Hello,

We make small indoor hobby robots of about 1 kg. For their joints we need a command-type robot servo: our host sends an angle and a travel time over a shared RS-485 line, and the servo makes the move by itself. We expect to take 30,000 a year.

The output must turn ±150° from neutral, in steps of 0.1°, and reach 350°/s unloaded. It must give 0.49 N m at 7.4 V for short moments, because one joint may carry the whole robot on a 50 mm arm. It must hold 0.1 N m for long periods. Power comes from a two-cell lithium pack (8.4 V when full), and each servo may draw 6 W at 7.4 V. It should report angle, speed, current, temperature and voltage, and stay limp at switch-on. Joints do get blocked, and that must not burn it out. The robots live in dry rooms at 0 to 40 °C.

Please stay within 40 x 22 mm in plan and 35 mm in height, over everything but the lead, and within 25 g with the lead.

It has to fit the following:

- Our frame clasps the body, so there can be no mounting ears. Two round-nosed keys, 2 mm wide, enter the top and bottom edges at the middle of the output end, 1.5 mm deep and 1.5 mm tall.
- The shaft must take common hobby servo arms: 25-tooth, 5.9 mm spline with an M2 centre screw.
- Our brackets have an 8 mm centring hole. Their screws need 1.4 mm holes every 22.5° on a 13 mm circle, except at the four quarters, where they lie on a 10 mm circle. A builder must be able to tell the quarters apart by eye.
- The lead must reach 130 mm to a keyed 2 x 2 header at 2 mm pitch with 0.5 mm square pins. B and supply share one row; A and ground share the row by the key.

Regards

## Design

**What the joint asks of a very small motor**

The worst load is the robot on one arm: 1 kg x 9.81 x 0.05 m = 0.49 N m. The supply allows 6 W, so the motor may take about 0.8 A at 7.4 V. A flat-sided brushed can, 12 x 10 mm and 11.5 mm long, stalls at 3.3 mN m on that current and runs at 14,000 rpm unloaded.

I allow 97% past the lead and bridge and 78% in the gears. The torque then needs a reduction of at least 0.49 / (0.0033 x 0.97 x 0.78) = 196. With 7% of the speed lost to drag, 350°/s allows at most 14,000 x 0.93 x 6 / 350 = 223. The window is narrow, and I aim at its lower end for speed.

Three gear stages would make fewer parts. But if the last one stays near 3.2:1 for strong teeth, the other two need about 7.8:1 each. On a 9-tooth pinion that is a 70-tooth wheel. The last of these wheels turns beside the output shaft, where about 6 mm of radius is free, so its module would be 0.17 and its roots would bear about twice what module 0.4 gives. Four stages fit: 42/9 x 38/9 x 28/9 x 29/9 = 197.5. That gives 0.49 N m and 395°/s.

**Motor upright, gears in a zigzag**

The motor stands at the far end, parallel to the output. Laid down, it would be 10 mm tall instead of 11.5 mm. That saves 1.5 mm and costs a right-angle stage, so upright wins.

The usual way to save length is to stack two compound gears on one pin. Here the third gear is 8.55 mm tall and the first 7.55 mm, so a shared pin needs 16.1 mm. The gear room is 12.9 mm at its deepest, and shorter teeth would carry less. So each compound gear has its own pin, and the three pins zigzag from beside the motor to the output.

The case splits into three. A middle piece carries a deck with gears above and electrics below, so each side is assembled from its own open face. The deck lies high over the motor and drops into a pit for the output wheel. The top cover rises by 1 mm behind the output to give the pins deeper sockets. The bottom cover drops by 1.8 mm under the motor for its rear boss, tags and wires.

**Teeth that carry 68 N**

The output wheel has a pitch radius of 7.25 mm, so its tooth force is 0.49 / 0.00725 = 68 N. Steel would carry that easily. But the four gears fill about 1.5 cm³, which is a little over 2 g in resin and about 12 g in steel. Close to ten grams more would break the 25 g limit.

I therefore use resin and make the teeth larger toward the output: modules 0.25, 0.3, 0.4 and 0.5, with faces of 1.5, 2.0, 2.9 and 5.2 mm. Tooth thickness is shared out to favour the weaker partner, and each root is one full arc. I estimate 76 to 84 MPa at the last stage's roots, or up to 90 MPa with the centres 0.07 mm wider, against 110 MPa for moist PA6-GF30 and 130 MPa for PBT-GF30. Those are strengths for a single load; repeated peaks are still to be tested.

The first gear runs at about 2,800 rpm and is plain acetal, which slides well. The second and output gears are PBT-GF30, the third PA6-GF30. All are injection moulded, each through three gates in a ring so that the wheel stays round.

The third pin is the most loaded. The mesh pushes with 68 / cos 20° = 72 N, 2.6 mm from one end of a 7.75 mm span. That is 124 N mm, or about 375 MPa in a 1.5 mm pin. Hardened steel, which yields above about 1,500 MPa, takes it, held at both ends. The other pins are 1.0 and 1.2 mm.

**An output that does not tilt**

The output gear runs between two ball bearings, 7.65 mm apart. The lower one, 5 x 8 x 2, sits inside the wheel at the middle of its face, so it takes nearly all of the 72 N. The upper one, 6 x 10 x 2.5, sits in the top cover. If the robot's weight tilts the output, the couple is 0.49 / 0.00765 = 64 N on each bearing. Should the joint stall at the same time, the lower one may see 72 + 64 = 136 N. Catalogues rate this size at about 90 to 120 N static, so a stronger bearing has to go there.

For position I could count motor turns, but the servo would not know its angle at switch-on. A 333° potentiometer sits under the output, keyed straight into the gear. A 12-bit reading resolves 333 / 4096 = 0.08°. The key slot lets the shaft shift along it by 0.3 mm each way, and the ball bearings, not the sensor, carry the output. A lug under the wheel meets a block on the deck at 154°, past the working range and inside the sensor's.

**Case, horn and screws**

All three case pieces and the horn are moulded in PA6-GF30. At 30,000 a year moulds are the natural choice, and they form bosses, seats and ribs in one shot. The parts must draw straight, so the middle piece is cored from both sides of its deck. Side walls are 1.1 mm, floor and roof 0.8 mm.

Pin sockets and the motor's pilot must lie within 0.04 mm, closer than I expect from a first shot. Their mould pins are inserts, to be corrected after measuring. The teeth run free from 0.055 mm closer (0.043 mm in the third stage) to 0.095 mm wider.

Four 1.4 x 20 tapping screws pass through the top and middle pieces and reach 3.9 mm into the bottom one. The horn is a 16 mm disc with the bracket's holes, and one to four rim notches mark its quarters.

**Board, heat and lead**

The board lies under the sensor, with a tongue beside the motor. It carries the controller, RS-485 transceiver, bridge, regulator and current shunt. The regulator is a switching one, to stay within 6 W while the servo answers. With its coil it takes about 20 mm² of the 340 mm² on each face. Two resistors bring a quarter of the supply voltage, 2.1 V on a full pack, to the controller for the voltage report. The bridge stays off until torque is commanded.

A stalled winding takes 0.78² x 9.25 ohm = 5.6 W. With 0.67 J/K it heats by about 8 K/s, so from 40 °C it reaches 110 °C in roughly 9 s. A sensor on the can alone would be too slow. The thermistor reads the can through a soft pad, the controller adds the winding's rise worked out from the current, and torque is cut at 110 °C.

The lead is four twisted wires, 150 mm long. It leaves through a boss under the output, where a soft grommet grips each wire and passes a pull to the case floor.

**Order of assembly and service**

1. The motor goes into the middle case from below and is screwed from above. Then come the pins and the first gear.
2. The output gear gets its bearings on the bench. The upper bearing overlaps the third gear's wheel by 1.4 mm, so the third gear slides in sideways and both go down together.
3. The second gear and the top case follow, then the sensor from below.
4. The sensor's wires are soldered with the board beside the case. The board is screwed down and the motor's tags are soldered in the open.
5. The bottom case slides up the lead and over the grommet, and the four screws close the case. The nameplate, horn and socket come last.

For service the same four screws open it. The bottom comes off to reach the board; the horn must come off before the top case lifts from the gears.

**Check against the brief**

- Range ±150°: met, stops at ±154°.
- Torque 0.49 N m at 7.4 V: missed once the winding is warm. Cool, it is just reached by calculation, with nothing to spare and on a guessed 78% in the gears. At the 110 °C cut-off the copper has 1.35 times its cool resistance, so the motor draws less current and the joint gets at most 0.49 / 1.35 = 0.36 N m. Before release the motor must therefore give its 3.3 mN m on 0.8 A at 7.4 V when warm too, which takes less winding resistance than its present 9.25 ohm and, since warm magnets weaken, a little more torque per ampere. How much has to be worked out from the warmest winding that must still lift the robot, and a longer can would need a deeper bottom cover and some of the 4 g in hand. The lower bearing must be a stronger one, and the gears' losses, tooth strength and both bearings' static load are to be tested.
- Lasting 0.1 N m: to be tested; I estimate 0.12.
- Speed 350°/s: met, 395 with the present motor; one with more torque per ampere turns a little slower and is to be tested.
- Steps of 0.1°: met in the reading, 0.08°, but not at an unloaded horn, which can float within its free play of 0.9°, or nine steps. Even a last mesh without play would leave 0.3°, so the output needs a light spring that holds all the meshes to one side, or the buyer must be asked whether this will do.
- 6 W at 7.4 V: not shown. A stalled motor takes 0.78 A x 7.4 V = 5.77 W. While the servo answers, the logic takes up to 40 mA; through a linear regulator that would be 0.3 W, and 6.1 W in all. Through the switching one, at 80% efficiency, it is 0.04 x 3.3 / 0.8 = 0.17 W, and the total is 5.94 W. That is so close, on a guessed efficiency, that the draw during an answer must be measured, and the motor's current limit lowered for that moment if it is over.
- Moves by angle and travel time, reports and limp start: to be tested with the board's firmware, once the voltage report has its resistors.
- Blocked joint: cut-off time to be tested.
- 0 to 40 °C: to be tested at the hot end.
- Size: met, 35.8 x 19.6 mm, and 31.7 mm from cable boss to horn screw.
- Mass 25 g: met, 21 g.
- Frame keys, spline, bracket holes, header and 130 mm reach: met, with notches 2.3 mm wide, 2.0 deep and 1.6 tall; 25 teeth on 5.9 mm and an M2 screw; a 7.9 mm hub and 1.4 mm holes on 13 and 10 mm circles; a keyed 2 x 2 socket at 2 mm pitch; and 150 mm of lead.

Some of what is named above is not yet in the model: it still has the 9.25 ohm motor and the 5 x 8 x 2 bearing, the regulator's kind is not set, and the voltage report's two resistors are missing.

There are three weak spots. Backlash and bore play come to 0.07 mm a mesh. At the output wheel that is 0.55°, and the earlier stages bring the horn's free play to about 0.9°. There is no slip clutch, so forcing the horn by hand, or hitting something rigid at full speed, can break teeth. This is still open: the blow has to be worked out from the rotor's inertia, and a clutch added if the teeth can't bear it. And the case is not sealed against water or dust, which is acceptable only because the robots stay indoors.

design.py (build123d, millimetres) builds the pieces and their assembly, and ends with product, the parts list, where each made piece names the folder of its shop programs. Its other words: bodies: what moves as one, the first standing still; joins: how the copies of a body hold; joints: a tree, each at 0 in the pose drawn; couples: gears, screws, belts and cables; cables: drawn only; order: each copy with the way it comes from, and how far; show: about six seconds of the product at work; stands: false if it is held, hung or bolted down; mounted: what a wall, door or bench holds; part_of: the larger machine; yearly: how many are made in a year; spec: the ratings, loads, sizes and flows of such a product; drives: what moves each axis; tools: tool points with their payload; tolerances: datums, sizes and fits that matter, by piece. Part 1 of 2:

FILE: design.py
"""Command-type robot servo: RS-485 bus, four resin spur stages, +-150 degrees, 0.49 N m at 7.4 V.

The output axis is z and the motor end lies toward +y. Heights count from the case's underside at the output end.
"""
import math
from collections import namedtuple
from itertools import accumulate

from build123d import *


def polar(radius, degrees, about=(0, 0)):
    return about[0] + radius * math.cos(math.radians(degrees)), about[1] + radius * math.sin(math.radians(degrees))


# Case
LENGTH, WIDTH, HEIGHT = 35.8, 19.6, 25.0
NEAR_Y = -8.8  # output end of the case, from the output axis
FAR_Y = NEAR_Y + LENGTH
NEAR_R = 4.5
FAR_R = 2.0
BOTTOM_H, MIDDLE_H, TOP_H = 5.1, 12.5, 4.6
STEP_H = 1.8  # under the motor
STEP_Y = 8.3
SEAM_Z = BOTTOM_H + MIDDLE_H
TOP_Z = SEAM_Z + TOP_H
ROOF_Z = HEIGHT - STEP_H
ROOF_Y, ROOF_R = 4.7, 14.0  # curved front of the raised roof
STEP_INSET = 0.1
EDGE_R, BLEND_R = 0.3, 0.2  # outer edges; rims of the notches, of the screw recesses and of the horn
NOTCH_W, NOTCH_H = 2.3, 1.6
NOTCH_DEPTH = 2.0
BOSS_D, BOSS_H = 5.8, 3.5  # cable boss
BOSS_BORE = 4.2  # passes the twisted lead and its contacts
GROMMET_H, GROMMET_PRESS, GROMMET_WAY = 3.3, 0.1, 0.9  # grips each wire
FLANGE_D, FLANGE_T, FLARE_H = 6.4, 0.7, 1.2  # the grommet's flange takes a pull on the lead to the case's floor
FOOT_D, FOOT_R = 1.0, 2.6  # its two feet stand on the board, which backs it while the case is pushed over it
WALL, SKIN, RIB = 1.1, 0.8, 0.8  # side walls; roof, floor and deck; ribs
ROOM_R, FLOOR_R = 0.4, 0.25  # inside corners
DRAFT, SHUT_DRAFT = 0.5, 4.0
LIP_INSET, LIP_H, LIP_PLAY, LIP_GAP = 0.55, 0.6, 0.03, 0.1  # stepped lips at both seams
PLATE_W, PLATE_L, PLATE_T, PLATE_R, PLATE_Y = 14.0, 12.0, 0.1, 1.0, 16.0  # nameplate
PLATE_PLAY = 0.15

# Screws: thread, pitch, length, head diameter and height
Screw = namedtuple("Screw", "d pitch length head_d head_h")
CASE_SCREW = Screw(1.4, 0.45, 20, 2.1, 0.9)
HORN_SCREW = Screw(2.0, 0.6, 8, 4.0, 1.6)
MOTOR_SCREW = Screw(1.6, 0.35, 2.5, 2.4, 0.6)
SENSOR_SCREW = CASE_SCREW._replace(length=4)  # one for the sensor, one for the board
PILOT, TIP_ROOM, SCREW_PLAY = 0.8, 0.5, 0.15  # pilot hole as a share of the thread; room under the tip; in a plain hole
DOME_H = 0.35  # of a pan head
SCREW_SPAN = 15.7
SCREW_NEAR_Y = -5.6
SCREW_FAR_Y = 25.0
SCREWS = [(side * SCREW_SPAN / 2, y) for y in (SCREW_NEAR_Y, SCREW_FAR_Y) for side in (-1, 1)]
COLUMN_R = 1.6
RECESS_R, RECESS_Z = 1.3, 21.2
RECESS_MOUTH_X, RECESS_MOUTH_Y = 6.8, -6.0

# Gear train, from the motor to the output
# Both addenda and the pinion's tooth thickness are in modules, and favour the weaker resin of each pair. At 0.49 N m, with one tooth
# carrying all and its root's notch counted:
#   stage   force    pinion                   wheel                    contact ratio   with the centres 0.07 wider
#   1       2.7 N    20 MPa, brass            28 MPa, acetal (65)      1.37            24 and 34 MPa, 1.11
#   2       9.7 N    44 MPa, acetal (65)      63 MPa, PBT-GF30 (130)   1.37            54 and 74 MPa, 1.15
#   3       29 N     77 MPa, PBT-GF30 (130)   76 MPa, PA6-GF30 (110)   1.30            90 and 85 MPa, 1.16
#   4       68 N     76 MPa, PA6-GF30 (110)   84 MPa, PBT-GF30 (130)   1.28            88 and 90 MPa, 1.15
# In brackets, the resin's strength when moist. At the lasting 0.12 N m the roots bear a quarter of this.
Stage = namedtuple("Stage", "module pinion wheel face pressure_angle pinion_tip wheel_tip thickness pinion_root_gap")
STAGE_1 = Stage(0.25, 9, 42, 1.5, 20, 1.4, 0.55, 1.93, 0.08)
STAGE_2 = Stage(0.3, 9, 38, 2.0, 20, 1.4, 0.55, 1.93, 0.09)
STAGE_3 = Stage(0.4, 9, 28, 2.9, 25, 1.15, 0.8, 1.7, 0.08)
STAGE_4 = Stage(0.5, 9, 29, 5.2, 20, 1.25, 0.55, 1.7, 0.16)
BACKLASH, WHEEL_ROOT_GAP = 0.04, 0.08
RATIO = math.prod(s.wheel / s.pinion for s in (STAGE_1, STAGE_2, STAGE_3, STAGE_4))  # 197.5


def centres(stage):
    return stage.module * (stage.pinion + stage.wheel) / 2


# Each gear has a pin of its own, and the pins stand in a zigzag: the way to each axis from the one before, in degrees from +x
TO_THIRD, TO_SECOND, TO_FIRST, TO_MOTOR = 75, 132, 40, 186
THIRD_AT = polar(centres(STAGE_4), TO_THIRD)
SECOND_AT = polar(centres(STAGE_3), TO_SECOND, THIRD_AT)
FIRST_AT = polar(centres(STAGE_2), TO_FIRST, SECOND_AT)
MOTOR_AT = polar(centres(STAGE_1), TO_MOTOR, FIRST_AT)
SOCKET_ZONE = 0.04  # position tolerance of the pin sockets and of the motor's pilot
END_PLAY, GEAR_GAP, TIP_GAP = 0.2, 0.45, 0.3  # a gear's float; between gears that overlap; between teeth and case

# Output gear, between two ball bearings
Bearing = namedtuple("Bearing", "name bore d width")
LOWER_BEARING, UPPER_BEARING = Bearing("MR85", 5, 8, 2), Bearing("MR106", 6, 10, 2.5)
BEARING_RING, BEARING_PLAY, BEARING_RELIEF, BEARING_GAP = 0.4, 0.04, 0.2, 0.02
CRUSH_RIBS, CRUSH_R, CRUSH = 6, 0.3, 0.05  # half-round ribs that the lower bearing flattens
JOURNAL_PRESS, COLLAR_R = 0.02, 3.3
SEAT_WALL, SEAT_H = 0.9, 2.4  # of the upper bearing
SHAFT_HOLE, WHEEL_ROOM_R = 7.4, 7.85
LEAD_IN = 0.3
CUP_R, CUP_H = 5.3, 1.6  # hollow under the wheel, for the stops
LUG_R, LUG_ANGLE, BLOCK_ANGLE = 4.1, 24, 28  # their radial flanks meet at 154 degrees each way
PEDESTAL_R = 3.8
KEY_FLOAT, KEY_CRUSH, KEY_CORE_H = 0.3, 0.04, 3.6  # the sensor's shaft finds its place along a slot, and flattens a light rib that keeps it on its flat
SPLINE_TEETH, SPLINE_D, SPLINE_ROOT, SPLINE_PRESS = 25, 5.9, 5.4, 0.03  # radio-control servo spline, 25T x 5.9
MARK_W, MARK_H = 0.4, 0.15  # neutral marks

# Heights of the train, from the ceiling down, each gear at the bottom of its float
CEILING = TOP_Z - SKIN
ROOF_CEILING = ROOF_Z - PLATE_T - SKIN
UPPER_BEARING_Z = CEILING - END_PLAY - UPPER_BEARING.width
THIRD_TOP = UPPER_BEARING_Z - GEAR_GAP
THIRD_WHEEL_Z = THIRD_TOP - STAGE_3.face
OUTPUT_Z = THIRD_WHEEL_Z - GEAR_GAP - STAGE_4.face  # the third gear's foot too
LOWER_BEARING_Z = OUTPUT_Z + CUP_H
SECOND_Z = THIRD_WHEEL_Z
SECOND_WHEEL_Z = THIRD_TOP + GEAR_GAP
SECOND_TOP = SECOND_WHEEL_Z + STAGE_2.face
FIRST_Z = THIRD_WHEEL_Z - GEAR_GAP - STAGE_1.face
FIRST_TOP = SECOND_TOP + GEAR_GAP - END_PLAY
SHANK_R = 1.8  # of the first gear, between wheel and pinion
DISH_R, DISH_H = 3.9, 1.0  # the second and third wheels are dished round their pins' bosses
PINION_Z, PINION_H = FIRST_Z - END_PLAY, 2.0
GATES, GATE_R, OUTPUT_GATE_R = 3, 2.7, 1.85  # a ring of pin gates keeps each wheel round
WELL_D, WELL_H = 1.1, 0.4  # a well sinks a gate's scar below a working face

# Pins: a push fit, shut in between two blind sockets. Place, diameter, length, radius of the bosses, and the gear's two thrust faces
Pin = namedtuple("Pin", "at d length boss_r foot head")
FIRST_PIN = Pin(FIRST_AT, 1.0, 12, 1.3, FIRST_Z, FIRST_TOP)
SECOND_PIN = Pin(SECOND_AT, 1.2, 10, 1.3, SECOND_Z, SECOND_TOP - DISH_H)
THIRD_PIN = Pin(THIRD_AT, 1.5, 16, 1.6, OUTPUT_Z, THIRD_TOP - DISH_H)
PINS = (FIRST_PIN, SECOND_PIN, THIRD_PIN)
PIN_PLAY, PIN_LEAD, PIN_FLOAT, PIN_END = 0.03, 0.15, 0.1, 0.1  # the bores come off ground core pins and are plug-gauged to +-0.01
PIN_TOP_Z = 22.6
THIRD_RIB_ANGLE = 20  # keeps the rib off the roof's step

# Gear deck: high over the motor, and sunk to a pit for the output wheel and the third gear's pinion
DECK_Z = 11.6  # its underside
DECK_TOP = DECK_Z + SKIN
PIT_Z, PIT_T, PIT_BAY_R = OUTPUT_Z - TIP_GAP, 1.0, 3.7
PIT_UNDER = PIT_Z - PIT_T

# Horn
HORN_Z = TOP_Z + 0.3
HORN_D, HORN_T, HORN_DISC_Z = 16.0, 1.6, 1.95
HUB_D, HORN_H, RING_EDGE_R = 7.9, 4.5, 0.6
HORN_SOCKET_H, HORN_SEAT_Z, HORN_SEAT_D = 3.1, 4.1, 4.5
HORN_HOLE_D, HORN_INNER_PCD, HORN_OUTER_PCD, HORN_PLACES = 1.4, 10.0, 13.0, 16
RIM_NOTCH_R, RIM_NOTCH_STEP = 0.35, 9  # one notch at 0 degrees, two at 90, three at 180, four at 270
OUTPUT_H = HORN_Z + HORN_SOCKET_H - OUTPUT_Z

# Motor, flat-sided can of size N10, its flats toward the sides
MOTOR_D, MOTOR_FLATS, MOTOR_L, MOTOR_REAR = 12.0, 10.0, 11.5, 0.5
MOTOR_NOSE_D, MOTOR_NOSE_H, MOTOR_SHAFT_D, MOTOR_HOLES = 4.0, 0.6, 1.0, 9.0
ARMATURE_D, ARMATURE_L, ARMATURE_Z = 7.6, 7.5, -2.0
TAG_W, TAG_T, MOTOR_TAG_Y = 1.2, 0.3, 4.2
POCKET_H, POCKET_REACH, SEAT_PLAY, NOSE_PLAY = 4.0, 3.0, 0.05, 0.02
MOTOR_SCREW_AT = polar(MOTOR_HOLES / 2, 90, MOTOR_AT)  # the can's other hole lies under the second pin's post
MOTOR_FLAT_X = MOTOR_AT[0] + MOTOR_FLATS / 2
PAD_W, PAD_H, PAD_T, PAD_R, PAD_Y = 3.0, 2.5, 2.0, 0.6, 16.9  # soft pad that insulates the board's thermistor from the can and brings it the can's heat

# Potentiometer
POT_D, POT_H, POT_SEAT_H = 10.0, 3.0, 1.0
POT_SHAFT_D, POT_FLAT, POT_KEY_H, POT_KEY_PLAY, POT_SHAFT_ROOM = 2.5, 0.6, 2.4, 0.02, 0.2
POT_TAB_T, POT_TAB_W, POT_TAB_R, POT_TAB_ANGLE = 0.5, 2.8, 9.3, 115
POT_TAB = polar(POT_TAB_R, POT_TAB_ANGLE)
POT_TAG_ANGLES, POT_TAG_R, POT_TAG_Z = (210, 190, 170), 5.6, 5.8

# Control board, with a tongue beside the motor
BOARD_W, BOARD_NEAR_Y, BOARD_FAR_Y, BOARD_T, BOARD_Z = 17.0, -7.5, 11.6, 0.8, 3.1
BOARD_TOP = BOARD_Z + BOARD_T
BOARD_RELIEF_X, BOARD_RELIEF_Y, BOARD_R = 6.0, -3.7, 0.8
TONGUE_X, TONGUE_Y = 2.0, 18.6
THERMISTOR_AT = (3.0, PAD_Y)
BOARD_SCREW_AT, BOARD_PEG_AT = (6.4, 13.2), (-7.0, 9.0)
BOARD_HOLE, PEG_D, PEG_H = 1.6, 1.4, 1.3
LEDGE_X, LEDGE_YS, BOARD_PLAY = 7.9, (-2.4, 10.1), 0.1
LEAD_PITCH, LEAD_HOLE = 2.0, 0.8
LEAD_PADS = [(-LEAD_PITCH / 2, LEAD_PITCH / 2), (-LEAD_PITCH / 2, -LEAD_PITCH / 2), (LEAD_PITCH / 2, LEAD_PITCH / 2), (LEAD_PITCH / 2, -LEAD_PITCH / 2)]  # B, A, supply, ground
MOTOR_PADS = [(3.4, 9.7), (-3.4, 9.7)]
POT_PAD_PITCH = 1.5
POT_PADS = [(3.3 + k * POT_PAD_PITCH, -6.1) for k in (-1, 0, 1)]  # ground, wiper, 3.3 V
MOTOR_HOLE, POT_HOLE = 0.7, 0.6

# Lead: 150 long, four twisted wires
WIRE_D, TWIST_R, BOSS_WIRE_R = 1.2, 1.0, 0.88
TWIST_START, TWIST_RAMP = 6.0, 2.0  # along the lead from the boss
FIRST_LAY, LAY, LAY_RAMP = 4.5, 8.0, 16.0  # the twist is tightest where it starts
LEAD_PATH = [(0, 0, -BOSS_H), (0.3, 0, -5.3), (2.8, 0, -7.3), (5.6, 0, -6.2), (8.3, 0, -5.0), (11.5, 0, -4.5), (14.5, 0, -5.3), (17.3, 0, -6.6), (20.5, 0, -8.1), (23.3, 0.5, -10.0)]
LEAD_LOOP = [(25.5, 5, -11.4), (24.5, 15, -10.5), (21, 32, -8.2), (18.5, 56, -7), (21, 66.5, -8), (27, 69.7, -11), (31.5, 64, -13), (30, 44, -13)]
SOCKET_W, SOCKET_T, SOCKET_L, SOCKET_WAY, SOCKET_KEY = 6.0, 5.0, 7.4, 1.4, 0.6  # 2 x 2 ways at 2 mm pitch
LIFT = 15
SOCKET_AT = (28.5, 26, SOCKET_T / 2 - LIFT)
MOTOR_WIRE_D, POT_WIRE_D, POT_LOOP_R = 0.7, 0.6, 6.6

UP = (Align.CENTER, Align.CENTER, Align.MIN)
DOWN = (Align.CENTER, Align.CENTER, Align.MAX)
ABOVE, BELOW, FORWARD = (0, 0, 1), (0, 0, -1), (0, -1, 0)
BEYOND = 12  # a cutter's run past the piece


def level(z):
    return Plane.XY.offset(z)


def slope(height, angle=DRAFT):
    return height * math.tan(math.radians(angle))


def tip_radius(stage):
    return stage.module * (stage.wheel / 2 + stage.wheel_tip)


# Outlines that several pieces share

def case_outline(inset=0.0):
    with BuildSketch() as outline:
        with Locations((0, (NEAR_Y + FAR_Y) / 2)):
            Rectangle(WIDTH - 2 * inset, LENGTH - 2 * inset)
        fillet(outline.vertices().group_by(Axis.Y)[0], NEAR_R - inset)
        fillet(outline.vertices().group_by(Axis.Y)[-1], FAR_R - inset)
    return outline.sketch


def corner_blocks(radius, screws=SCREWS):
    """The case's corners, rounded about their screws."""
    reach = BEYOND / 2 - radius
    with BuildSketch() as blocks:
        with Locations([(x + math.copysign(reach, x), y + math.copysign(reach, y)) for x, y in screws]):
            RectangleRounded(BEYOND, BEYOND, radius)
    return blocks.sketch


def room_outline(inset=WALL, column=COLUMN_R, rounded=True):
    """The inside of the case, between the screw columns."""
    outline, blocks = case_outline(inset), corner_blocks(column)
    with BuildSketch() as room:
        add(outline)
        add(blocks, mode=Mode.SUBTRACT)
        if rounded:
            Circle(WHEEL_ROOM_R)
            offset(amount=-ROOM_R)
            offset(amount=ROOM_R)
    return room.sketch


def notch_outline(grow=0.0):
    with BuildSketch() as notch:
        with Locations((0, NEAR_Y)):
            SlotOverall(2 * (NOTCH_DEPTH + grow), NOTCH_W + 2 * grow, rotation=90)
    return notch.sketch


def notch_rim(case, z):
    edges = case.edges().filter_by_position(Axis.Z, z - BLEND_R / 10, z + BLEND_R / 10)
    return edges.filter_by_position(Axis.X, -NOTCH_W, NOTCH_W).filter_by_position(Axis.Y, NEAR_Y, NEAR_Y + NOTCH_DEPTH + BLEND_R)


def roof_outline(inset):
    outline = case_outline(inset)
    with BuildSketch() as roof:
        with Locations((0, ROOF_Y + ROOF_R)):
            Circle(ROOF_R + STEP_INSET - inset)
        add(outline, mode=Mode.INTERSECT)
    return roof.sketch


def motor_outline(grow=0.0):
    with BuildSketch() as can:
        Circle(MOTOR_D / 2 + grow)
        Rectangle(MOTOR_FLATS + 2 * grow, MOTOR_D + BEYOND, mode=Mode.INTERSECT)
    return can.sketch


def pit_outline(grow=0.0):
    with BuildSketch() as pit:
        with Locations((0, WHEEL_ROOM_R + grow)):
            Rectangle(2 * WIDTH, LENGTH, align=(Align.CENTER, Align.MAX))
        with Locations(THIRD_AT):
            Circle(PIT_BAY_R + grow)
        fillet(pit.vertices().filter_by_position(Axis.X, -WIDTH / 2, WIDTH / 2), WALL + ROOM_R - grow)
    return pit.sketch


def rib_outline(start, end):
    with BuildSketch() as rib:
        SlotCenterPoint((Vector(start) + Vector(end)) / 2, end, RIB)
    return rib.sketch


def to_wall(place, side):
    """A rib's end, within the side wall."""
    return side * (WIDTH / 2 - WALL), place[1]


def sector_outline(inner_r, outer_r, middle, angle):
    with BuildSketch() as sector:
        Polygon((0, 0), polar(2 * outer_r, middle - angle / 2), polar(2 * outer_r, middle + angle / 2), align=None)
        Circle(outer_r, mode=Mode.INTERSECT)
        Circle(inner_r, mode=Mode.SUBTRACT)
    return sector.sketch


def key_outline():
    """The potentiometer's D shaft."""
    with BuildSketch() as key:
        Circle(POT_SHAFT_D / 2)
        with Locations((0, POT_SHAFT_D / 2 - POT_FLAT)):
            Rectangle(BEYOND, BEYOND, align=(Align.CENTER, Align.MIN), mode=Mode.SUBTRACT)
    return key.sketch


def slot_outline(grow):
    """The output gear's slot for that shaft. One wall lies on the flat; the play is on the rib's side."""
    with BuildSketch() as slot:
        with Locations((0, -POT_FLAT / 2 - POT_KEY_PLAY)):
            RectangleRounded(POT_SHAFT_D + 2 * (KEY_FLOAT + grow), POT_SHAFT_D - POT_FLAT + 2 * grow, FLOOR_R + grow)
    return slot.sketch


def spline_outline(grow=0.0):
    step = 360 / SPLINE_TEETH
    corners = ((-0.4, SPLINE_ROOT), (-0.1, SPLINE_D), (0.1, SPLINE_D), (0.4, SPLINE_ROOT))
    with BuildSketch() as spline:
        Polygon(*[polar(d / 2 + grow, (k + share) * step - 90) for k in range(SPLINE_TEETH) for share, d in corners], align=None)
    return spline.sketch


def gear_outline(stage, teeth, addendum, depth, thickness, first_tooth):
    """Involute teeth, radial below the base circle. Each root is one arc, tangent to both flanks."""
    alpha, step = math.radians(stage.pressure_angle), 360 / teeth
    base = stage.module * teeth / 2 * math.cos(alpha)
    tip, root = stage.module * (teeth / 2 + addendum), stage.module * teeth / 2 - depth

    def lean(radius):
        return math.acos(min(base / radius, 1))

    def half_tooth(radius):
        return math.degrees(thickness / teeth + math.tan(alpha) - alpha - math.tan(lean(radius)) + lean(radius))

    def arc_bottom(radius):
        """Of the root arc that leaves the flanks at this radius."""
        gap = math.radians(step / 2 - half_tooth(radius))
        return radius * (math.cos(lean(radius)) - math.sin(gap)) / math.cos(lean(radius) + gap)

    foot = root
    for _ in range(30):
        foot += root - arc_bottom(foot)
    radii = [foot + (tip - foot) * k / 8 for k in range(9)]
    with BuildLine() as tooth:
        rise = Spline([polar(r, -half_tooth(r)) for r in radii])
        fall = Spline([polar(r, half_tooth(r)) for r in reversed(radii)])
        ThreePointArc(rise @ 1, polar(tip, 0), fall @ 0)
        ThreePointArc(fall @ 1, polar(root, step / 2), polar(foot, step - half_tooth(foot)))
    return Face(Wire([edge.rotate(Axis.Z, first_tooth + k * step) for k in range(teeth) for edge in tooth.edges()]))


def pinion_outline(stage, from_wheel):
    """A tooth points back toward the wheel."""
    depth = stage.module * stage.wheel_tip + stage.pinion_root_gap
    return gear_outline(stage, stage.pinion, stage.pinion_tip, depth, stage.thickness, from_wheel + 180)


def wheel_outline(stage, to_pinion):
    """A gap points toward the pinion."""
    depth = stage.module * stage.pinion_tip + WHEEL_ROOT_GAP
    return gear_outline(stage, stage.wheel, stage.wheel_tip, depth, math.pi - stage.thickness - BACKLASH / stage.module, to_pinion + 180 / stage.wheel)


def board_outline():
    with BuildSketch() as board:
        with Locations((0, BOARD_NEAR_Y)):
            Rectangle(BOARD_W, BOARD_FAR_Y - BOARD_NEAR_Y, align=(Align.CENTER, Align.MIN))
        with Locations((TONGUE_X, BOARD_FAR_Y)):
            Rectangle(BOARD_W / 2 - TONGUE_X, TONGUE_Y - BOARD_FAR_Y, align=(Align.MIN, Align.MIN))
        with Locations([(side * (BOARD_RELIEF_X + BEYOND / 2), BOARD_RELIEF_Y - BEYOND / 2) for side in (-1, 1)]):
            Rectangle(BEYOND, BEYOND, mode=Mode.SUBTRACT)
        fillet(board.vertices(), BOARD_R)
    return board.sketch


# Case

def make_top_case():
    seat_r = UPPER_BEARING.d / 2
    with BuildPart() as top:
        extrude(level(SEAM_Z) * case_outline(), TOP_H, taper=DRAFT)
        fillet(top.edges().group_by(Axis.Z)[-1], EDGE_R)
        with BuildPart() as roof:
            extrude(level(CEILING) * roof_outline(STEP_INSET), ROOF_Z - CEILING, taper=DRAFT)
            fillet(roof.edges().group_by(Axis.Z)[-1], EDGE_R)

        # Gear room, narrowed under the screw recesses and the notch
        with BuildPart(mode=Mode.SUBTRACT) as room:
            extrude(level(SEAM_Z) * room_outline(), CEILING - SEAM_Z, taper=DRAFT)
            fillet(room.edges().group_by(Axis.Z)[-1], FLOOR_R)
            extrude(level(CEILING) * corner_blocks(RECESS_R + SKIN + SEAT_PLAY), RECESS_Z - SKIN - CEILING, taper=DRAFT, mode=Mode.SUBTRACT)
            extrude(level(CEILING) * notch_outline(WALL), TOP_Z - NOTCH_H - SKIN - CEILING, taper=DRAFT, mode=Mode.SUBTRACT)
        with BuildSketch(level(CEILING)):
            add(roof_outline(WALL + FLOOR_R + STEP_INSET))
            add(corner_blocks(RECESS_R + WALL), mode=Mode.SUBTRACT)
        extrude(amount=ROOF_CEILING - CEILING, taper=DRAFT, mode=Mode.SUBTRACT)
        extrude(level(SEAM_Z) * room_outline(LIP_INSET - LIP_PLAY, COLUMN_R - LIP_GAP, False), LIP_H + LIP_GAP, taper=DRAFT, mode=Mode.SUBTRACT)

        # Pin bosses, tied to the walls by ribs; the third's is cut back where the second wheel passes
        for pin in PINS:
            with BuildPart():
                boss_z = pin.head + END_PLAY
                with Locations((*pin.at, boss_z)):
                    Cone(pin.boss_r, pin.boss_r + slope(ROOF_CEILING - boss_z), ROOF_CEILING - boss_z, align=UP)
                if pin is THIRD_PIN:
                    for end in (to_wall(polar(centres(STAGE_3), THIRD_RIB_ANGLE, THIRD_AT), 1), polar(seat_r + SEAT_WALL, TO_THIRD)):
                        extrude(level(CEILING - SEAT_H + LEAD_IN) * rib_outline(THIRD_AT, end), ROOF_CEILING - CEILING + SEAT_H - LEAD_IN, taper=-DRAFT)
                    with Locations((*SECOND_AT, ROOF_CEILING)):
                        Cone(tip_radius(STAGE_2) + TIP_GAP, tip_radius(STAGE_2) + TIP_GAP - slope(ROOF_CEILING - boss_z), ROOF_CEILING - boss_z, align=DOWN, mode=Mode.SUBTRACT)
                else:
                    extrude(level(ROOF_CEILING) * rib_outline(to_wall(pin.at, -1), to_wall(pin.at, 1)), CEILING + LIP_GAP - ROOF_CEILING)
        for pin in PINS:
            with Locations((*pin.at, pin.head + END_PLAY)):
                Cylinder(pin.d / 2, PIN_TOP_Z - pin.head - END_PLAY, align=UP, mode=Mode.SUBTRACT)
                Cone(pin.d / 2 + PIN_LEAD, pin.d / 2, PIN_LEAD, align=UP, mode=Mode.SUBTRACT)

        # Seat of the upper bearing, a closed ring
        with Locations((0, 0, CEILING - SEAT_H)):
            Cone(seat_r + SEAT_WALL - slope(SEAT_H), seat_r + SEAT_WALL, SEAT_H, align=UP)
            Cylinder(seat_r, SEAT_H, align=UP, mode=Mode.SUBTRACT)
            Cone(seat_r + LEAD_IN, seat_r, LEAD_IN, align=UP, mode=Mode.SUBTRACT)
        with Locations((0, 0, CEILING)):
            Cylinder(SHAFT_HOLE / 2, SKIN, align=UP, mode=Mode.SUBTRACT)

        # Screw recesses, open to the corners
        with BuildSketch(level(RECESS_Z)):
            with Locations(SCREWS[:2]):
                Circle(RECESS_R)
            with Locations([(side * (RECESS_MOUTH_X + BEYOND / 2), RECESS_MOUTH_Y - BEYOND / 2) for side in (-1, 1)]):
                Rectangle(BEYOND, BEYOND)
        extrude(amount=ROOF_Z - RECESS_Z, mode=Mode.SUBTRACT)
        extrude(level(RECESS_Z) * corner_blocks(RECESS_R, SCREWS[2:]), ROOF_Z - RECESS_Z, taper=-DRAFT, mode=Mode.SUBTRACT)
        hole_r = (CASE_SCREW.d + SCREW_PLAY) / 2
        with Locations([(x, y, SEAM_Z) for x, y in SCREWS]):
            Cone(hole_r + slope(RECESS_Z - SEAM_Z), hole_r, RECESS_Z - SEAM_Z, align=UP, mode=Mode.SUBTRACT)

        extrude(level(TOP_Z - NOTCH_H) * notch_outline(), NOTCH_H, taper=-DRAFT, mode=Mode.SUBTRACT)
        fillet(notch_rim(top, TOP_Z), BLEND_R)
        for z in (TOP_Z, RECESS_Z):
            mouths = top.edges().filter_by_position(Axis.Z, z - BLEND_R / 2, z + BLEND_R / 2).filter_by(Axis.Y)
            fillet([edge for edge in mouths if math.isclose(abs(edge.center().X), RECESS_MOUTH_X)], BLEND_R)
        with BuildSketch(level(ROOF_Z)):  # nameplate recess
            with Locations((0, PLATE_Y)):
                RectangleRounded(PLATE_W + 2 * PLATE_PLAY, PLATE_L + 2 * PLATE_PLAY, PLATE_R + PLATE_PLAY)
        extrude(amount=-PLATE_T, mode=Mode.SUBTRACT)
    return top.part


def make_middle_case():
    rim_z, screw_boss_r = BOTTOM_H - LIP_H, SENSOR_SCREW.d
    with BuildPart() as middle:
        extrude(level(BOTTOM_H) * case_outline(), MIDDLE_H, taper=DRAFT)
        lip = room_outline(LIP_INSET, COLUMN_R + LIP_GAP, False)
        extrude(level(SEAM_Z) * lip, LIP_H, taper=SHUT_DRAFT)
        extrude(level(BOTTOM_H) * lip, -LIP_H, taper=SHUT_DRAFT)

        # Gear room over the deck and its pit, and the room under them
        with BuildPart(mode=Mode.SUBTRACT) as room:
            extrude(level(SEAM_Z + LIP_H) * room_outline(), PIT_Z - SEAM_Z - LIP_H, taper=DRAFT)
            fillet(room.edges().group_by(Axis.Z)[0], FLOOR_R)
            with BuildPart(mode=Mode.SUBTRACT):
                extrude(level(DECK_TOP) * case_outline(), PIT_Z - DECK_TOP)
                extrude(level(DECK_TOP) * pit_outline(), PIT_Z - DECK_TOP, taper=DRAFT, mode=Mode.SUBTRACT)
        with BuildPart(mode=Mode.SUBTRACT) as room:
            extrude(level(rim_z) * room_outline(), DECK_Z - rim_z, taper=DRAFT)
            fillet(room.edges().group_by(Axis.Z)[-1], FLOOR_R)
            extrude(level(DECK_Z) * pit_outline(SEAT_WALL), PIT_UNDER - DECK_Z, taper=DRAFT, mode=Mode.SUBTRACT)

        # Motor pocket, open toward the far end, and its rib
        pocket = Pos(*MOTOR_AT, DECK_Z)
        with BuildSketch(level(DECK_Z)):
            add(Pos(*MOTOR_AT) * motor_outline(SEAT_PLAY + SEAT_WALL))
            add(case_outline(WALL / 2), mode=Mode.INTERSECT)
            with Locations((0, MOTOR_AT[1] + POCKET_REACH)):
                Rectangle(WIDTH, BEYOND, align=(Align.CENTER, Align.MIN), mode=Mode.SUBTRACT)
        extrude(amount=-POCKET_H, taper=DRAFT)
        extrude(level(DECK_Z - POCKET_H + LIP_H) * rib_outline((MOTOR_FLAT_X, FIRST_AT[1]), to_wall(FIRST_AT, 1)), POCKET_H - LIP_H, taper=-DRAFT)

        # Pin bosses; the second is a post with two ribs, chamfered where the third wheel passes
        for pin, floor, under in ((FIRST_PIN, DECK_TOP, DECK_Z), (THIRD_PIN, PIT_Z, PIT_UNDER)):
            boss_z = PIN_TOP_Z - pin.length - PIN_FLOAT - SKIN
            with Locations((*pin.at, floor)):
                Cone(pin.boss_r + slope(pin.foot - floor), pin.boss_r, pin.foot - floor, align=UP)
            with Locations((*pin.at, boss_z)):
                Cone(pin.boss_r, pin.boss_r + slope(under - boss_z), under - boss_z, align=UP)
        with BuildPart() as post:
            post_h = SECOND_Z - DECK_TOP
            with Locations((*SECOND_AT, DECK_TOP)):
                Cone(SECOND_PIN.boss_r + slope(post_h), SECOND_PIN.boss_r, post_h, rotation=(0, 0, 180), align=UP)
            chamfer(post.edges().group_by(Axis.Z)[-1], END_PLAY)
            for end in (to_wall(SECOND_AT, -1), (SECOND_AT[0], POT_TAB[1] + screw_boss_r + RIB)):
                extrude(level(SECOND_Z - GEAR_GAP) * rib_outline(SECOND_AT, end), GEAR_GAP - post_h, taper=-DRAFT)
        for pin in PINS:
            with Locations((*pin.at, pin.foot)):
                Cylinder(pin.d / 2, pin.foot - PIN_TOP_Z + pin.length + PIN_FLOAT, align=DOWN, mode=Mode.SUBTRACT)
                Cone(pin.d / 2, pin.d / 2 + PIN_LEAD, PIN_LEAD, align=DOWN, mode=Mode.SUBTRACT)

        # The motor's room, pilot and screw hole
        nose_r = (MOTOR_NOSE_D + NOSE_PLAY) / 2
        extrude(pocket * motor_outline(SEAT_PLAY), -POCKET_H, taper=-DRAFT, mode=Mode.SUBTRACT)
        with Locations(pocket):
            Cylinder(nose_r, SKIN, align=UP, mode=Mode.SUBTRACT)
            Cone(nose_r + PIN_LEAD, nose_r, PIN_LEAD, align=UP, mode=Mode.SUBTRACT)
        with Locations((*MOTOR_SCREW_AT, DECK_Z)):
            Cylinder((MOTOR_SCREW.d + SCREW_PLAY) / 2, SKIN, align=UP, mode=Mode.SUBTRACT)

        # Boss of the lower bearing, on a pedestal that carries the stop block
        with BuildSketch(Plane.XZ):
            seat_r, crown, pedestal_z = LOWER_BEARING.bore / 2, LOWER_BEARING_Z + LOWER_BEARING.width, LOWER_BEARING_Z - TIP_GAP
            Polygon((0, PIT_Z), (PEDESTAL_R, PIT_Z), (PEDESTAL_R - slope(pedestal_z - PIT_Z), pedestal_z), (seat_r + BEARING_RING, pedestal_z),
                    (seat_r + BEARING_RING, LOWER_BEARING_Z), (seat_r, LOWER_BEARING_Z), (seat_r, crown - LEAD_IN), (seat_r - LEAD_IN, crown), (0, crown), align=None)
        revolve(axis=Axis.Z)
        extrude(level(PIT_Z) * sector_outline(seat_r, CUP_R - END_PLAY, -90, BLOCK_ANGLE), pedestal_z - PIT_Z)
        with Locations((0, 0, PIT_UNDER)):
            bore_r = POT_SHAFT_D / 2 + POT_SHAFT_ROOM
            Cone(bore_r + slope(crown - PIT_UNDER), bore_r, crown - PIT_UNDER, align=UP, mode=Mode.SUBTRACT)
            Cone(bore_r + 2 * LEAD_IN, bore_r, 2 * LEAD_IN, align=UP, mode=Mode.SUBTRACT)

        # Sensor seat, open for its tab, and the boss of its screw
        with BuildPart():
            with Locations((0, 0, PIT_UNDER - POT_SEAT_H)):
                Cylinder(POT_D / 2 + WALL, POT_SEAT_H, align=UP)
                Cylinder(POT_D / 2 + SEAT_PLAY, POT_SEAT_H, align=UP, mode=Mode.SUBTRACT)
                Cone(POT_D / 2 + LEAD_IN, POT_D / 2, LEAD_IN, align=UP, mode=Mode.SUBTRACT)
                Box(POT_TAB_R, POT_TAB_W + 2 * END_PLAY, POT_SEAT_H, rotation=(0, 0, POT_TAB_ANGLE), align=(Align.MIN, Align.CENTER, Align.MIN), mode=Mode.SUBTRACT)
        with Locations((*POT_TAB, PIT_UNDER)):
            pilot_h = SENSOR_SCREW.length - POT_TAB_T + TIP_ROOM
            Cone(screw_boss_r, screw_boss_r + slope(DECK_Z - PIT_UNDER), DECK_Z - PIT_UNDER, align=UP)
        with Locations((*POT_TAB, PIT_Z)):
            boss_h = PIT_UNDER + pilot_h + SKIN - PIT_Z
            Cone(screw_boss_r, screw_boss_r - slope(boss_h), boss_h, align=UP)

        # Posts for the board's screw and peg, and two over its near end, each tied to the wall
        posts = [(BOARD_SCREW_AT, screw_boss_r, DECK_Z), (BOARD_PEG_AT, PEG_D / 2 + LEAD_IN, DECK_Z)]
        posts += [((side * LEDGE_X, LEDGE_YS[0]), WALL / 2, PIT_UNDER) for side in (-1, 1)]
        for place, radius, top in posts:
            side = math.copysign(1, place[0])
            with Locations((*place, BOARD_TOP)):
                Cone(radius, radius + slope(top - BOARD_TOP), top - BOARD_TOP, rotation=(0, 0, 90 - 90 * side), align=UP)
            extrude(level(BOTTOM_H) * rib_outline(place, to_wall(place, side)), top - BOTTOM_H, taper=-DRAFT)
        with BuildPart() as peg:
            with Locations((*BOARD_PEG_AT, BOARD_TOP)):
                Cylinder(PEG_D / 2, PEG_H, align=DOWN)
            chamfer(peg.edges().group_by(Axis.Z)[0], LEAD_IN)
        with Locations((*POT_TAB, PIT_UNDER), (*BOARD_SCREW_AT, BOARD_TOP)):
            Cylinder(PILOT * SENSOR_SCREW.d / 2, pilot_h, align=UP, mode=Mode.SUBTRACT)
            Cone(SENSOR_SCREW.d / 2, PILOT * SENSOR_SCREW.d / 2, PIN_LEAD, align=UP, mode=Mode.SUBTRACT)

        # Screw holes, cored from both ends
        hole_r = (CASE_SCREW.d + SCREW_PLAY) / 2
        with Locations([(x, y, DECK_Z) for x, y in SCREWS]):
            Cone(hole_r, hole_r + slope(SEAM_Z - DECK_Z), SEAM_Z - DECK_Z, align=UP, mode=Mode.SUBTRACT)
            Cone(hole_r + slope(DECK_Z - BOTTOM_H), hole_r, DECK_Z - BOTTOM_H, align=DOWN, mode=Mode.SUBTRACT)
    return middle.part


def make_bottom_case():
    floor_z = SKIN - STEP_H
    with BuildPart() as bottom:
        extrude(level(BOTTOM_H) * case_outline(), -BOTTOM_H, taper=DRAFT)
        fillet(bottom.edges().group_by(Axis.Z)[0], EDGE_R)
        with BuildPart() as step:
            with BuildSketch(level(SKIN)):
                add(case_outline(STEP_INSET))
                with Locations((0, STEP_Y)):
                    Rectangle(2 * WIDTH, LENGTH, align=(Align.CENTER, Align.MIN), mode=Mode.INTERSECT)
            extrude(amount=-STEP_H - SKIN, taper=DRAFT)
            fillet(step.edges().group_by(Axis.Z)[0], EDGE_R)
        with BuildPart() as boss:
            Cone(BOSS_D / 2 - slope(BOSS_H), BOSS_D / 2, BOSS_H, align=DOWN)
            fillet(boss.edges().group_by(Axis.Z)[0], EDGE_R)

        # Board room, motor well and rebate
        with BuildPart(mode=Mode.SUBTRACT) as room:
            extrude(level(BOTTOM_H) * room_outline(), SKIN - BOTTOM_H, taper=DRAFT)
            fillet(room.edges().group_by(Axis.Z)[0], FLOOR_R)
            extrude(level(SKIN) * notch_outline(WALL), NOTCH_H, taper=DRAFT, mode=Mode.SUBTRACT)
        with BuildSketch(level(SKIN)):
            add(room_outline(WALL + FLOOR_R + STEP_INSET, COLUMN_R + FLOOR_R + STEP_INSET))
            with Locations((0, STEP_Y + WALL)):
                Rectangle(2 * WIDTH, LENGTH, align=(Align.CENTER, Align.MIN), mode=Mode.INTERSECT)
        extrude(amount=floor_z - SKIN, taper=DRAFT, mode=Mode.SUBTRACT)
        extrude(Pos(*MOTOR_AT, SKIN + FLOOR_R) * motor_outline(END_PLAY), floor_z - SKIN - FLOOR_R, taper=DRAFT, mode=Mode.SUBTRACT)
        extrude(level(BOTTOM_H) * room_outline(LIP_INSET - LIP_PLAY, COLUMN_R - LIP_GAP, False), -LIP_H - LIP_GAP, taper=DRAFT, mode=Mode.SUBTRACT)

        # Ledges under the board
        ledge_w, z = WIDTH / 2 - WALL / 2 - LEDGE_X, BOARD_Z - BOARD_PLAY
        for y, foot in zip(LEDGE_YS, (SKIN, floor_z)):
            with BuildSketch(level(foot)):
                with GridLocations(2 * LEDGE_X + ledge_w, 0, 2, 1):
                    with Locations((0, y)):
                        Rectangle(ledge_w, RIB + 2 * slope(z - foot))
            extrude(amount=z - foot, taper=DRAFT)

        with Locations((0, 0, SKIN)):
            Cone(BOSS_BORE / 2 - slope(BOSS_H + SKIN), BOSS_BORE / 2, BOSS_H + SKIN, align=DOWN, mode=Mode.SUBTRACT)
            Cone(BOSS_BORE / 2 - PIN_LEAD, BOSS_BORE / 2 + LEAD_IN, LEAD_IN + PIN_LEAD, align=DOWN, mode=Mode.SUBTRACT)
        with Locations([(x, y, BOTTOM_H) for x, y in SCREWS]):  # pilot holes
            Cylinder(PILOT * CASE_SCREW.d / 2, BOTTOM_H - RECESS_Z + CASE_SCREW.length + TIP_ROOM, align=DOWN, mode=Mode.SUBTRACT)
            Cone(PILOT * CASE_SCREW.d / 2, CASE_SCREW.d / 2, PIN_LEAD, align=DOWN, mode=Mode.SUBTRACT)
        extrude(level(NOTCH_H) * notch_outline(), -NOTCH_H, taper=-DRAFT, mode=Mode.SUBTRACT)
        fillet(notch_rim(bottom, 0), BLEND_R)
    return bottom.part


def make_lead_grommet():
    radius, foot_h = (BOSS_BORE + GROMMET_PRESS) / 2, BOARD_Z - SKIN - FLANGE_T
    with BuildPart() as grommet:
        Cone(radius - slope(GROMMET_H), radius, GROMMET_H, align=DOWN)
        chamfer(grommet.edges().group_by(Axis.Z)[0], PIN_LEAD)
        Cylinder(FLANGE_D / 2, FLANGE_T, align=UP)
        with Locations((0, 0, FLANGE_T)):
            with PolarLocations(FOOT_R, 2, -45):
                Cone(FOOT_D / 2 + slope(foot_h), FOOT_D / 2, foot_h, align=UP)

        # A way for each wire, with a funnel at both ends
        with BuildSketch():
            Circle(BOSS_WIRE_R)
            with PolarLocations(BOSS_WIRE_R, len(LEAD_PADS), 45):
                Circle(GROMMET_WAY / 2)
        extrude(amount=GROMMET_H, both=True, mode=Mode.SUBTRACT)
        mouth_r = BOSS_WIRE_R + WIRE_D / 2
        with Locations((0, 0, FLANGE_T)):
            Cone(BOSS_WIRE_R + LIP_GAP, mouth_r + LEAD_IN, FLARE_H, align=DOWN, mode=Mode.SUBTRACT)
        with Locations((0, 0, -GROMMET_H)):
            Cone(mouth_r, BOSS_WIRE_R - LIP_GAP, FLANGE_T, align=UP, mode=Mode.SUBTRACT)
    return grommet.part


def make_nameplate():
    with BuildPart() as plate:
        with BuildSketch():
            RectangleRounded(PLATE_W, PLATE_L, PLATE_R)
        extrude(amount=PLATE_T)
    return plate.part


def make_insulating_pad():
    with BuildPart() as pad:
        with BuildSketch():
            RectangleRounded(PAD_W, PAD_H, PAD_R)
        extrude(amount=PAD_T)
    return pad.part


# Gear train

def gear_bore(pin):
    """From the gear's foot to its upper thrust face, with a lead-in at the foot."""
    radius = (pin.d + PIN_PLAY) / 2
    with BuildPart(mode=Mode.PRIVATE) as bore:
        Cylinder(radius, pin.head - pin.foot, align=UP)
        Cone(radius + PIN_LEAD, radius, PIN_LEAD, align=UP)
    return bore.part


def gate_places(radius):
    return [polar(radius, 90 + k * 360 / GATES) for k in range(GATES)]


def gear_dish(z):
    with BuildPart(mode=Mode.PRIVATE) as dish:
        with Locations((0, 0, z)):
            Cone(DISH_R - slope(DISH_H, SHUT_DRAFT), DISH_R, DISH_H, align=DOWN)
        fillet(dish.edges().group_by(Axis.Z)[0], ROOM_R)
    return dish.part


def make_first_gear():
    pinion_z = SECOND_WHEEL_Z - GEAR_GAP - FIRST_Z
    with BuildPart() as gear:
        extrude(wheel_outline(STAGE_1, TO_MOTOR), STAGE_1.face, dir=ABOVE)
        Cone(SHANK_R + slope(pinion_z), SHANK_R, pinion_z, align=UP)
        fillet(gear.edges().filter_by_position(Axis.Z, STAGE_1.face, STAGE_1.face).filter_by(GeomType.CIRCLE).sort_by(SortBy.LENGTH)[-1], ROOM_R)
        extrude(level(pinion_z) * pinion_outline(STAGE_2, TO_FIRST), FIRST_TOP - FIRST_Z - pinion_z, dir=ABOVE)
        add(gear_bore(FIRST_PIN), mode=Mode.SUBTRACT)
        with Locations(gate_places(GATE_R)):
            Cone(WELL_D / 2, WELL_D / 2 - slope(WELL_H, SHUT_DRAFT), WELL_H, align=UP, mode=Mode.SUBTRACT)
    return gear.part


def make_second_gear():
    with BuildPart() as gear:
        extrude(pinion_outline(STAGE_3, TO_SECOND), SECOND_WHEEL_Z - SECOND_Z, dir=ABOVE)
        extrude(level(SECOND_WHEEL_Z - SECOND_Z) * wheel_outline(STAGE_2, TO_FIRST), STAGE_2.face, dir=ABOVE)
        add(gear_dish(SECOND_TOP - SECOND_Z), mode=Mode.SUBTRACT)
        add(gear_bore(SECOND_PIN), mode=Mode.SUBTRACT)
    return gear.part


def make_third_gear():
    with BuildPart() as gear:
        extrude(pinion_outline(STAGE_4, TO_THIRD), THIRD_WHEEL_Z - OUTPUT_Z, dir=ABOVE)
        extrude(level(THIRD_WHEEL_Z - OUTPUT_Z) * wheel_outline(STAGE_3, TO_SECOND), STAGE_3.face, dir=ABOVE)
        add(gear_dish(THIRD_TOP - OUTPUT_Z), mode=Mode.SUBTRACT)
        add(gear_bore(THIRD_PIN), mode=Mode.SUBTRACT)
    return gear.part


def make_output_gear():
    collar_z, spline_z = UPPER_BEARING_Z - OUTPUT_Z, HORN_Z - END_PLAY - OUTPUT_Z
    journal_r, seat_r = (UPPER_BEARING.bore + JOURNAL_PRESS) / 2, (LOWER_BEARING.d + BEARING_PLAY) / 2
    key_z = CUP_H + LOWER_BEARING.width + BEARING_RELIEF
    with BuildPart() as gear:
        extrude(wheel_outline(STAGE_4, TO_THIRD), STAGE_4.face, dir=ABOVE)
        with BuildSketch(Plane.XZ):  # collar, and the upper bearing's journal with a long lead-in
            Polygon((0, STAGE_4.face), (COLLAR_R + FLOOR_R, STAGE_4.face), (COLLAR_R + slope(collar_z - STAGE_4.face), STAGE_4.face + FLOOR_R), (COLLAR_R, collar_z),
                    (journal_r, collar_z), (journal_r, collar_z + UPPER_BEARING.width), (SPLINE_D / 2 + POT_KEY_PLAY, spline_z), (0, spline_z), align=None)
        revolve(axis=Axis.Z)
        with BuildPart():  # spline, chamfered at its end
            extrude(level(spline_z) * spline_outline(), OUTPUT_H - spline_z)
            with Locations((0, 0, OUTPUT_H)):
                Cone(SPLINE_D / 2 - LEAD_IN + BEYOND, SPLINE_D / 2 - LEAD_IN, BEYOND, align=DOWN, mode=Mode.INTERSECT)

        # Cup with the stop lug, and the lower bearing's seat above it
        with BuildPart(mode=Mode.SUBTRACT):
            Cone(CUP_R + slope(CUP_H), CUP_R, CUP_H, align=UP)
            extrude(sector_outline(LUG_R, CUP_R + WALL, 90, LUG_ANGLE), CUP_H, mode=Mode.SUBTRACT)
        with BuildSketch(level(CUP_H)):
            Circle(seat_r)
            with PolarLocations(LOWER_BEARING.d / 2 - CRUSH + CRUSH_R, CRUSH_RIBS):
                Circle(CRUSH_R, mode=Mode.SUBTRACT)
        extrude(amount=LOWER_BEARING.width, mode=Mode.SUBTRACT)
        with Locations((0, 0, CUP_H)):
            Cone(LUG_R - POT_KEY_PLAY, seat_r - PIN_LEAD, LEAD_IN, align=UP, mode=Mode.SUBTRACT)
            Cylinder(seat_r - BEARING_RING, key_z - CUP_H, align=UP, mode=Mode.SUBTRACT)

        # Slot for the sensor's shaft, with its rib and funnel
        with BuildSketch(level(key_z)):
            add(slot_outline(POT_KEY_PLAY))
            with Locations((0, KEY_CRUSH - CRUSH_R - POT_SHAFT_D / 2)):
                Circle(CRUSH_R, mode=Mode.SUBTRACT)
        extrude(amount=KEY_CORE_H, mode=Mode.SUBTRACT)
        loft([level(key_z) * slot_outline(LEAD_IN), level(key_z + LEAD_IN) * slot_outline(-2 * KEY_CRUSH)], mode=Mode.SUBTRACT)

        # Gate wells, pilot hole and neutral mark
        pilot_r, pilot_h = PILOT * HORN_SCREW.d / 2, HORN_SCREW.length - HORN_SEAT_Z + HORN_SOCKET_H + TIP_ROOM
        with Locations((0, 0, OUTPUT_H)):
            with Locations(gate_places(OUTPUT_GATE_R)):
                Cone(WELL_D / 2 - slope(WELL_H, SHUT_DRAFT), WELL_D / 2, WELL_H, align=DOWN, mode=Mode.SUBTRACT)
            Cone(pilot_r - slope(pilot_h) / 2, pilot_r + slope(pilot_h) / 2, pilot_h, align=DOWN, mode=Mode.SUBTRACT)
            Cone(pilot_r, pilot_r + LEAD_IN, LEAD_IN, align=DOWN, mode=Mode.SUBTRACT)
            with Locations((0, -SPLINE_D / 3)):
                Box(MARK_W, 2 * MARK_W, MARK_H, align=DOWN, mode=Mode.SUBTRACT)
    return gear.part


def make_horn():
    disc_top = HORN_DISC_Z + HORN_T
    with BuildPart() as horn:
        with BuildSketch(level(HORN_DISC_Z)):
            Circle(HORN_D / 2)
            for quarter in range(4):
                with PolarLocations(HORN_D / 2, quarter + 1, -90 - 90 * quarter - RIM_NOTCH_STEP * quarter / 2, RIM_NOTCH_STEP * (quarter + 1)):
                    Circle(RIM_NOTCH_R, mode=Mode.SUBTRACT)
        extrude(amount=HORN_T, taper=DRAFT)
        fillet(horn.edges().group_by(Axis.Z)[-1], BLEND_R / 2)
        with Locations((0, 0, HORN_DISC_Z)):
            Cone(HUB_D / 2 - slope(HORN_DISC_Z), HUB_D / 2, HORN_DISC_Z, align=DOWN)
        with BuildPart() as ring:
            with Locations((0, 0, disc_top)):
                Cone(HUB_D / 2, HUB_D / 2 - slope(HORN_H - disc_top), HORN_H - disc_top, align=UP)
            fillet(ring.edges().group_by(Axis.Z)[-1], RING_EDGE_R)

        # Sixteen holes for the bracket; those on the four marks lie further in
        with Locations([polar((HORN_OUTER_PCD if k % 4 else HORN_INNER_PCD) / 2, k * 360 / HORN_PLACES) for k in range(HORN_PLACES)]):
            Cylinder(HORN_HOLE_D / 2, HORN_H, align=UP, mode=Mode.SUBTRACT)

        # Spline socket, screw seat and neutral mark
        extrude(spline_outline(-SPLINE_PRESS / 2), HORN_SOCKET_H, mode=Mode.SUBTRACT)
        Cone(SPLINE_D / 2 + PIN_LEAD, SPLINE_D / 2 + PIN_LEAD - LIP_H, LIP_H, align=UP, mode=Mode.SUBTRACT)
        Cylinder((HORN_SCREW.d + SCREW_PLAY) / 2, HORN_H, align=UP, mode=Mode.SUBTRACT)
        with Locations((0, 0, HORN_H)):
            Cylinder(HORN_SEAT_D / 2, HORN_H - HORN_SEAT_Z, align=DOWN, mode=Mode.SUBTRACT)
            with Locations((0, -SPLINE_D / 2 + PIN_LEAD)):
                Box(MARK_W, 2 * MARK_W, MARK_H, align=DOWN, mode=Mode.SUBTRACT)
    return horn.part


def make_control_board():
    with BuildPart() as board:
        extrude(board_outline(), BOARD_T)
        for pads, hole in ((LEAD_PADS, LEAD_HOLE), (MOTOR_PADS, MOTOR_HOLE), (POT_PADS, POT_HOLE), ([BOARD_SCREW_AT, BOARD_PEG_AT], BOARD_HOLE)):
            with Locations(pads):
                Hole(hole / 2)
    return board.part

# Bought parts

def make_screw(screw):
    """Pan head with a cross recess."""
    head_r, side = screw.head_d / 2, screw.head_h - DOME_H
    with BuildPart() as part:
        with BuildSketch(Plane.XZ) as section:
            with BuildLine():
                Polyline((0, screw.head_h), (0, -screw.length), (0.35 * screw.d, -screw.length), (screw.d / 2, screw.pitch - screw.length),
                         (screw.d / 2, 0), (head_r, 0), (head_r, side))
                TangentArc((0, screw.head_h), (head_r, side), tangent=(1, 0))
            make_face()
            fillet(section.vertices().group_by(Axis.X)[-1].sort_by(Axis.Y)[-1], 0.3 * screw.head_h)
        revolve(axis=Axis.Z)
        with BuildSketch(Plane.XZ, Plane.YZ):
            Polygon((-0.55 * head_r, screw.head_h), (-0.15 * head_r, 0.25 * screw.head_h), (0.15 * head_r, 0.25 * screw.head_h), (0.55 * head_r, screw.head_h), align=None)
        extrude(amount=0.1 * screw.d, both=True, mode=Mode.SUBTRACT)
    return part.part


def make_pin(size):
    with BuildPart() as pin:
        Cylinder(size.d / 2, size.length, align=DOWN)
        chamfer(pin.edges().filter_by(GeomType.CIRCLE), PIN_END)
    return pin.part


def make_inner_ring(bearing):
    with BuildPart() as ring:
        Cylinder(bearing.bore / 2 + BEARING_RING, bearing.width, align=UP)
        Cylinder(bearing.bore / 2, bearing.width, align=UP, mode=Mode.SUBTRACT)
    return ring.part


def make_outer_ring(bearing):  # balls and cage are drawn as one with it
    with BuildPart() as ring:
        Cylinder(bearing.d / 2, bearing.width, align=UP)
        Cylinder(bearing.bore / 2 + BEARING_RING + BEARING_GAP, bearing.width, align=UP, mode=Mode.SUBTRACT)
        with Locations((0, 0, 0), (0, 0, bearing.width)):
            Cylinder(bearing.d / 2 - BEARING_RING, 2 * BEARING_RELIEF, mode=Mode.SUBTRACT)
    return ring.part


def make_motor_can():
    with BuildPart() as can:
        extrude(motor_outline(), -MOTOR_L)
        fillet(can.edges().group_by(Axis.Z)[-1], EDGE_R)
        Cylinder(MOTOR_NOSE_D / 2, MOTOR_NOSE_H, align=UP)
        with Locations((0, 0, -MOTOR_L)):
            Cylinder(MOTOR_NOSE_D / 2, MOTOR_REAR, align=DOWN)
            with GridLocations(0, 2 * MOTOR_TAG_Y, 1, 2):  # solder tags
                Box(2 * TAG_W, TAG_W, TAG_T, align=DOWN)
        with Locations((0, 0, ARMATURE_Z + END_PLAY)):
            Cylinder(ARMATURE_D / 2 + END_PLAY, ARMATURE_L + 2 * END_PLAY, align=DOWN, mode=Mode.SUBTRACT)
        with Locations((0, 0, MOTOR_NOSE_H)):
            Cylinder(MOTOR_SHAFT_D / 2 + BEARING_GAP, MOTOR_L + MOTOR_NOSE_H, align=DOWN, mode=Mode.SUBTRACT)
        with GridLocations(0, MOTOR_HOLES, 1, 2):
            Cylinder(MOTOR_SCREW.d / 2, MOTOR_SCREW.length, align=DOWN, mode=Mode.SUBTRACT)
    return can.part


def make_motor_rotor():
    shaft_top = PINION_Z + PINION_H - DECK_Z
    with BuildPart() as rotor:
        with Locations((0, 0, shaft_top)):
            Cylinder(MOTOR_SHAFT_D / 2, shaft_top + MOTOR_L - END_PLAY, align=DOWN)
        chamfer(rotor.edges().group_by(Axis.Z)[-1], PIN_LEAD)
        with BuildSketch(level(ARMATURE_Z)):  # three poles
            Circle(ARMATURE_D / 2)
            with PolarLocations(ARMATURE_D / 2, 3):
                Rectangle(ARMATURE_D / 2, RIB, mode=Mode.SUBTRACT)
        extrude(amount=-ARMATURE_L)
    return rotor.part


def make_motor_pinion():  # the motor's maker presses it on, 0.003 tight
    with BuildPart() as pinion:
        extrude(pinion_outline(STAGE_1, TO_MOTOR), PINION_H, dir=ABOVE)
        Cylinder(MOTOR_SHAFT_D / 2, PINION_H, align=UP, mode=Mode.SUBTRACT)
    return pinion.part


def make_potentiometer_body():
    with BuildPart() as body:
        Cylinder(POT_D / 2, POT_H, align=DOWN)
        with BuildSketch():  # mounting tab
            SlotCenterPoint(polar(POT_TAB_R / 2, POT_TAB_ANGLE), POT_TAB, POT_TAB_W)
            with Locations(POT_TAB):
                Circle((SENSOR_SCREW.d + SCREW_PLAY) / 2, mode=Mode.SUBTRACT)
        extrude(amount=-POT_TAB_T)
        with Locations([Pos(0, 0, POT_TAG_Z - PIT_UNDER) * Rot(0, 0, angle) for angle in POT_TAG_ANGLES]):  # solder tags
            Box(POT_TAG_R + TAG_T, RIB, TAG_T, align=(Align.MIN, Align.CENTER, Align.CENTER))
        Cylinder(POT_SHAFT_D / 2 + BEARING_GAP, POT_H - SKIN, align=DOWN, mode=Mode.SUBTRACT)
    return body.part


def make_potentiometer_shaft():
    key_z = LOWER_BEARING_Z + LOWER_BEARING.width - PIT_UNDER - END_PLAY
    with BuildPart() as shaft:
        with Locations((0, 0, key_z)):
            Cylinder(POT_SHAFT_D / 2, key_z + POT_H - SKIN - END_PLAY, align=DOWN)
        with BuildPart() as key:
            with Locations((0, 0, key_z)):
                Cylinder(POT_SHAFT_D / 2, POT_KEY_H, align=UP)
            chamfer(key.edges().group_by(Axis.Z)[-1], LEAD_IN)
            extrude(level(key_z) * key_outline(), POT_KEY_H, mode=Mode.INTERSECT)
    return shaft.part


def make_lead_socket():
    with BuildPart() as socket:
        Box(SOCKET_W, SOCKET_T, SOCKET_L, align=UP)
        chamfer(socket.edges().group_by(Axis.Z)[-1], LEAD_IN)
        with Locations((0, SOCKET_T / 2, 0)):  # polarising key
            Box(LEAD_PITCH, 2 * SOCKET_KEY, SOCKET_L - WALL, align=UP)
        with GridLocations(LEAD_PITCH, LEAD_PITCH, 2, 2):
            Box(SOCKET_WAY, SOCKET_WAY, LEAD_PITCH, align=UP, mode=Mode.SUBTRACT)
            with Locations((0, 0, SOCKET_L)):
                Box(SOCKET_KEY, SOCKET_KEY, SOCKET_L / 2, align=DOWN, mode=Mode.SUBTRACT)
    return socket.part


# Wires

def at(x, y, z):
    """A place in the servo, in the product's frame."""
    return [round(x, 3), round(y, 3), round(z + LIFT, 3)]


def stop(point, way):
    return ["case", at(*point), [round(v, 3) for v in way]]


def lead_line():
    points = [Vector(p) for p in (*LEAD_PATH, *LEAD_LOOP, SOCKET_AT)]
    runs = [0, *accumulate((b - a).length for a, b in zip(points, points[1:]))]
    return Edge.make_spline(points, tangents=[Vector(BELOW), Vector(FORWARD)], parameters=runs, scale=False)


def lead_wire(pad):
    """From its pad down through the boss, twisted about the lead's middle line, into the socket."""
    line, fine = lead_line(), 5
    count = round(line.length / LAY * 4) * fine
    step = line.length / count
    across, points = Vector(*pad, 0).normalized(), []
    for k in range(count + 1):
        run, way = k * step - TWIST_START, line.tangent_at(k / count)
        twist = max(min(run / TWIST_RAMP, 1, (count - k) * step / LAY), 0)
        lay = FIRST_LAY + (LAY - FIRST_LAY) * min(max(run, 0) / LAY_RAMP, 1)
        across = (across - way * across.dot(way)).normalized().rotate(Axis((0, 0, 0), way), twist * 360 * step / lay)
        points.append(line.position_at(k / count) + across * (BOSS_WIRE_R + (TWIST_R - BOSS_WIRE_R) * twist))
    contact = Vector(SOCKET_AT) + Vector(pad[0], -WALL, -pad[1])  # ways 1 (B) and 3 (supply) in one row, 2 (A) and 4 (ground) in the row by the key
    return [stop((*pad, BOARD_Z), BELOW), stop((points[0].X, points[0].Y, SKIN + FLANGE_T - FLARE_H), BELOW), stop(points[0], BELOW),
            *[stop(points[k], (points[k + 1] - points[k - 1]).normalized()) for k in range(fine, count - fine, fine)], stop(contact, FORWARD)]
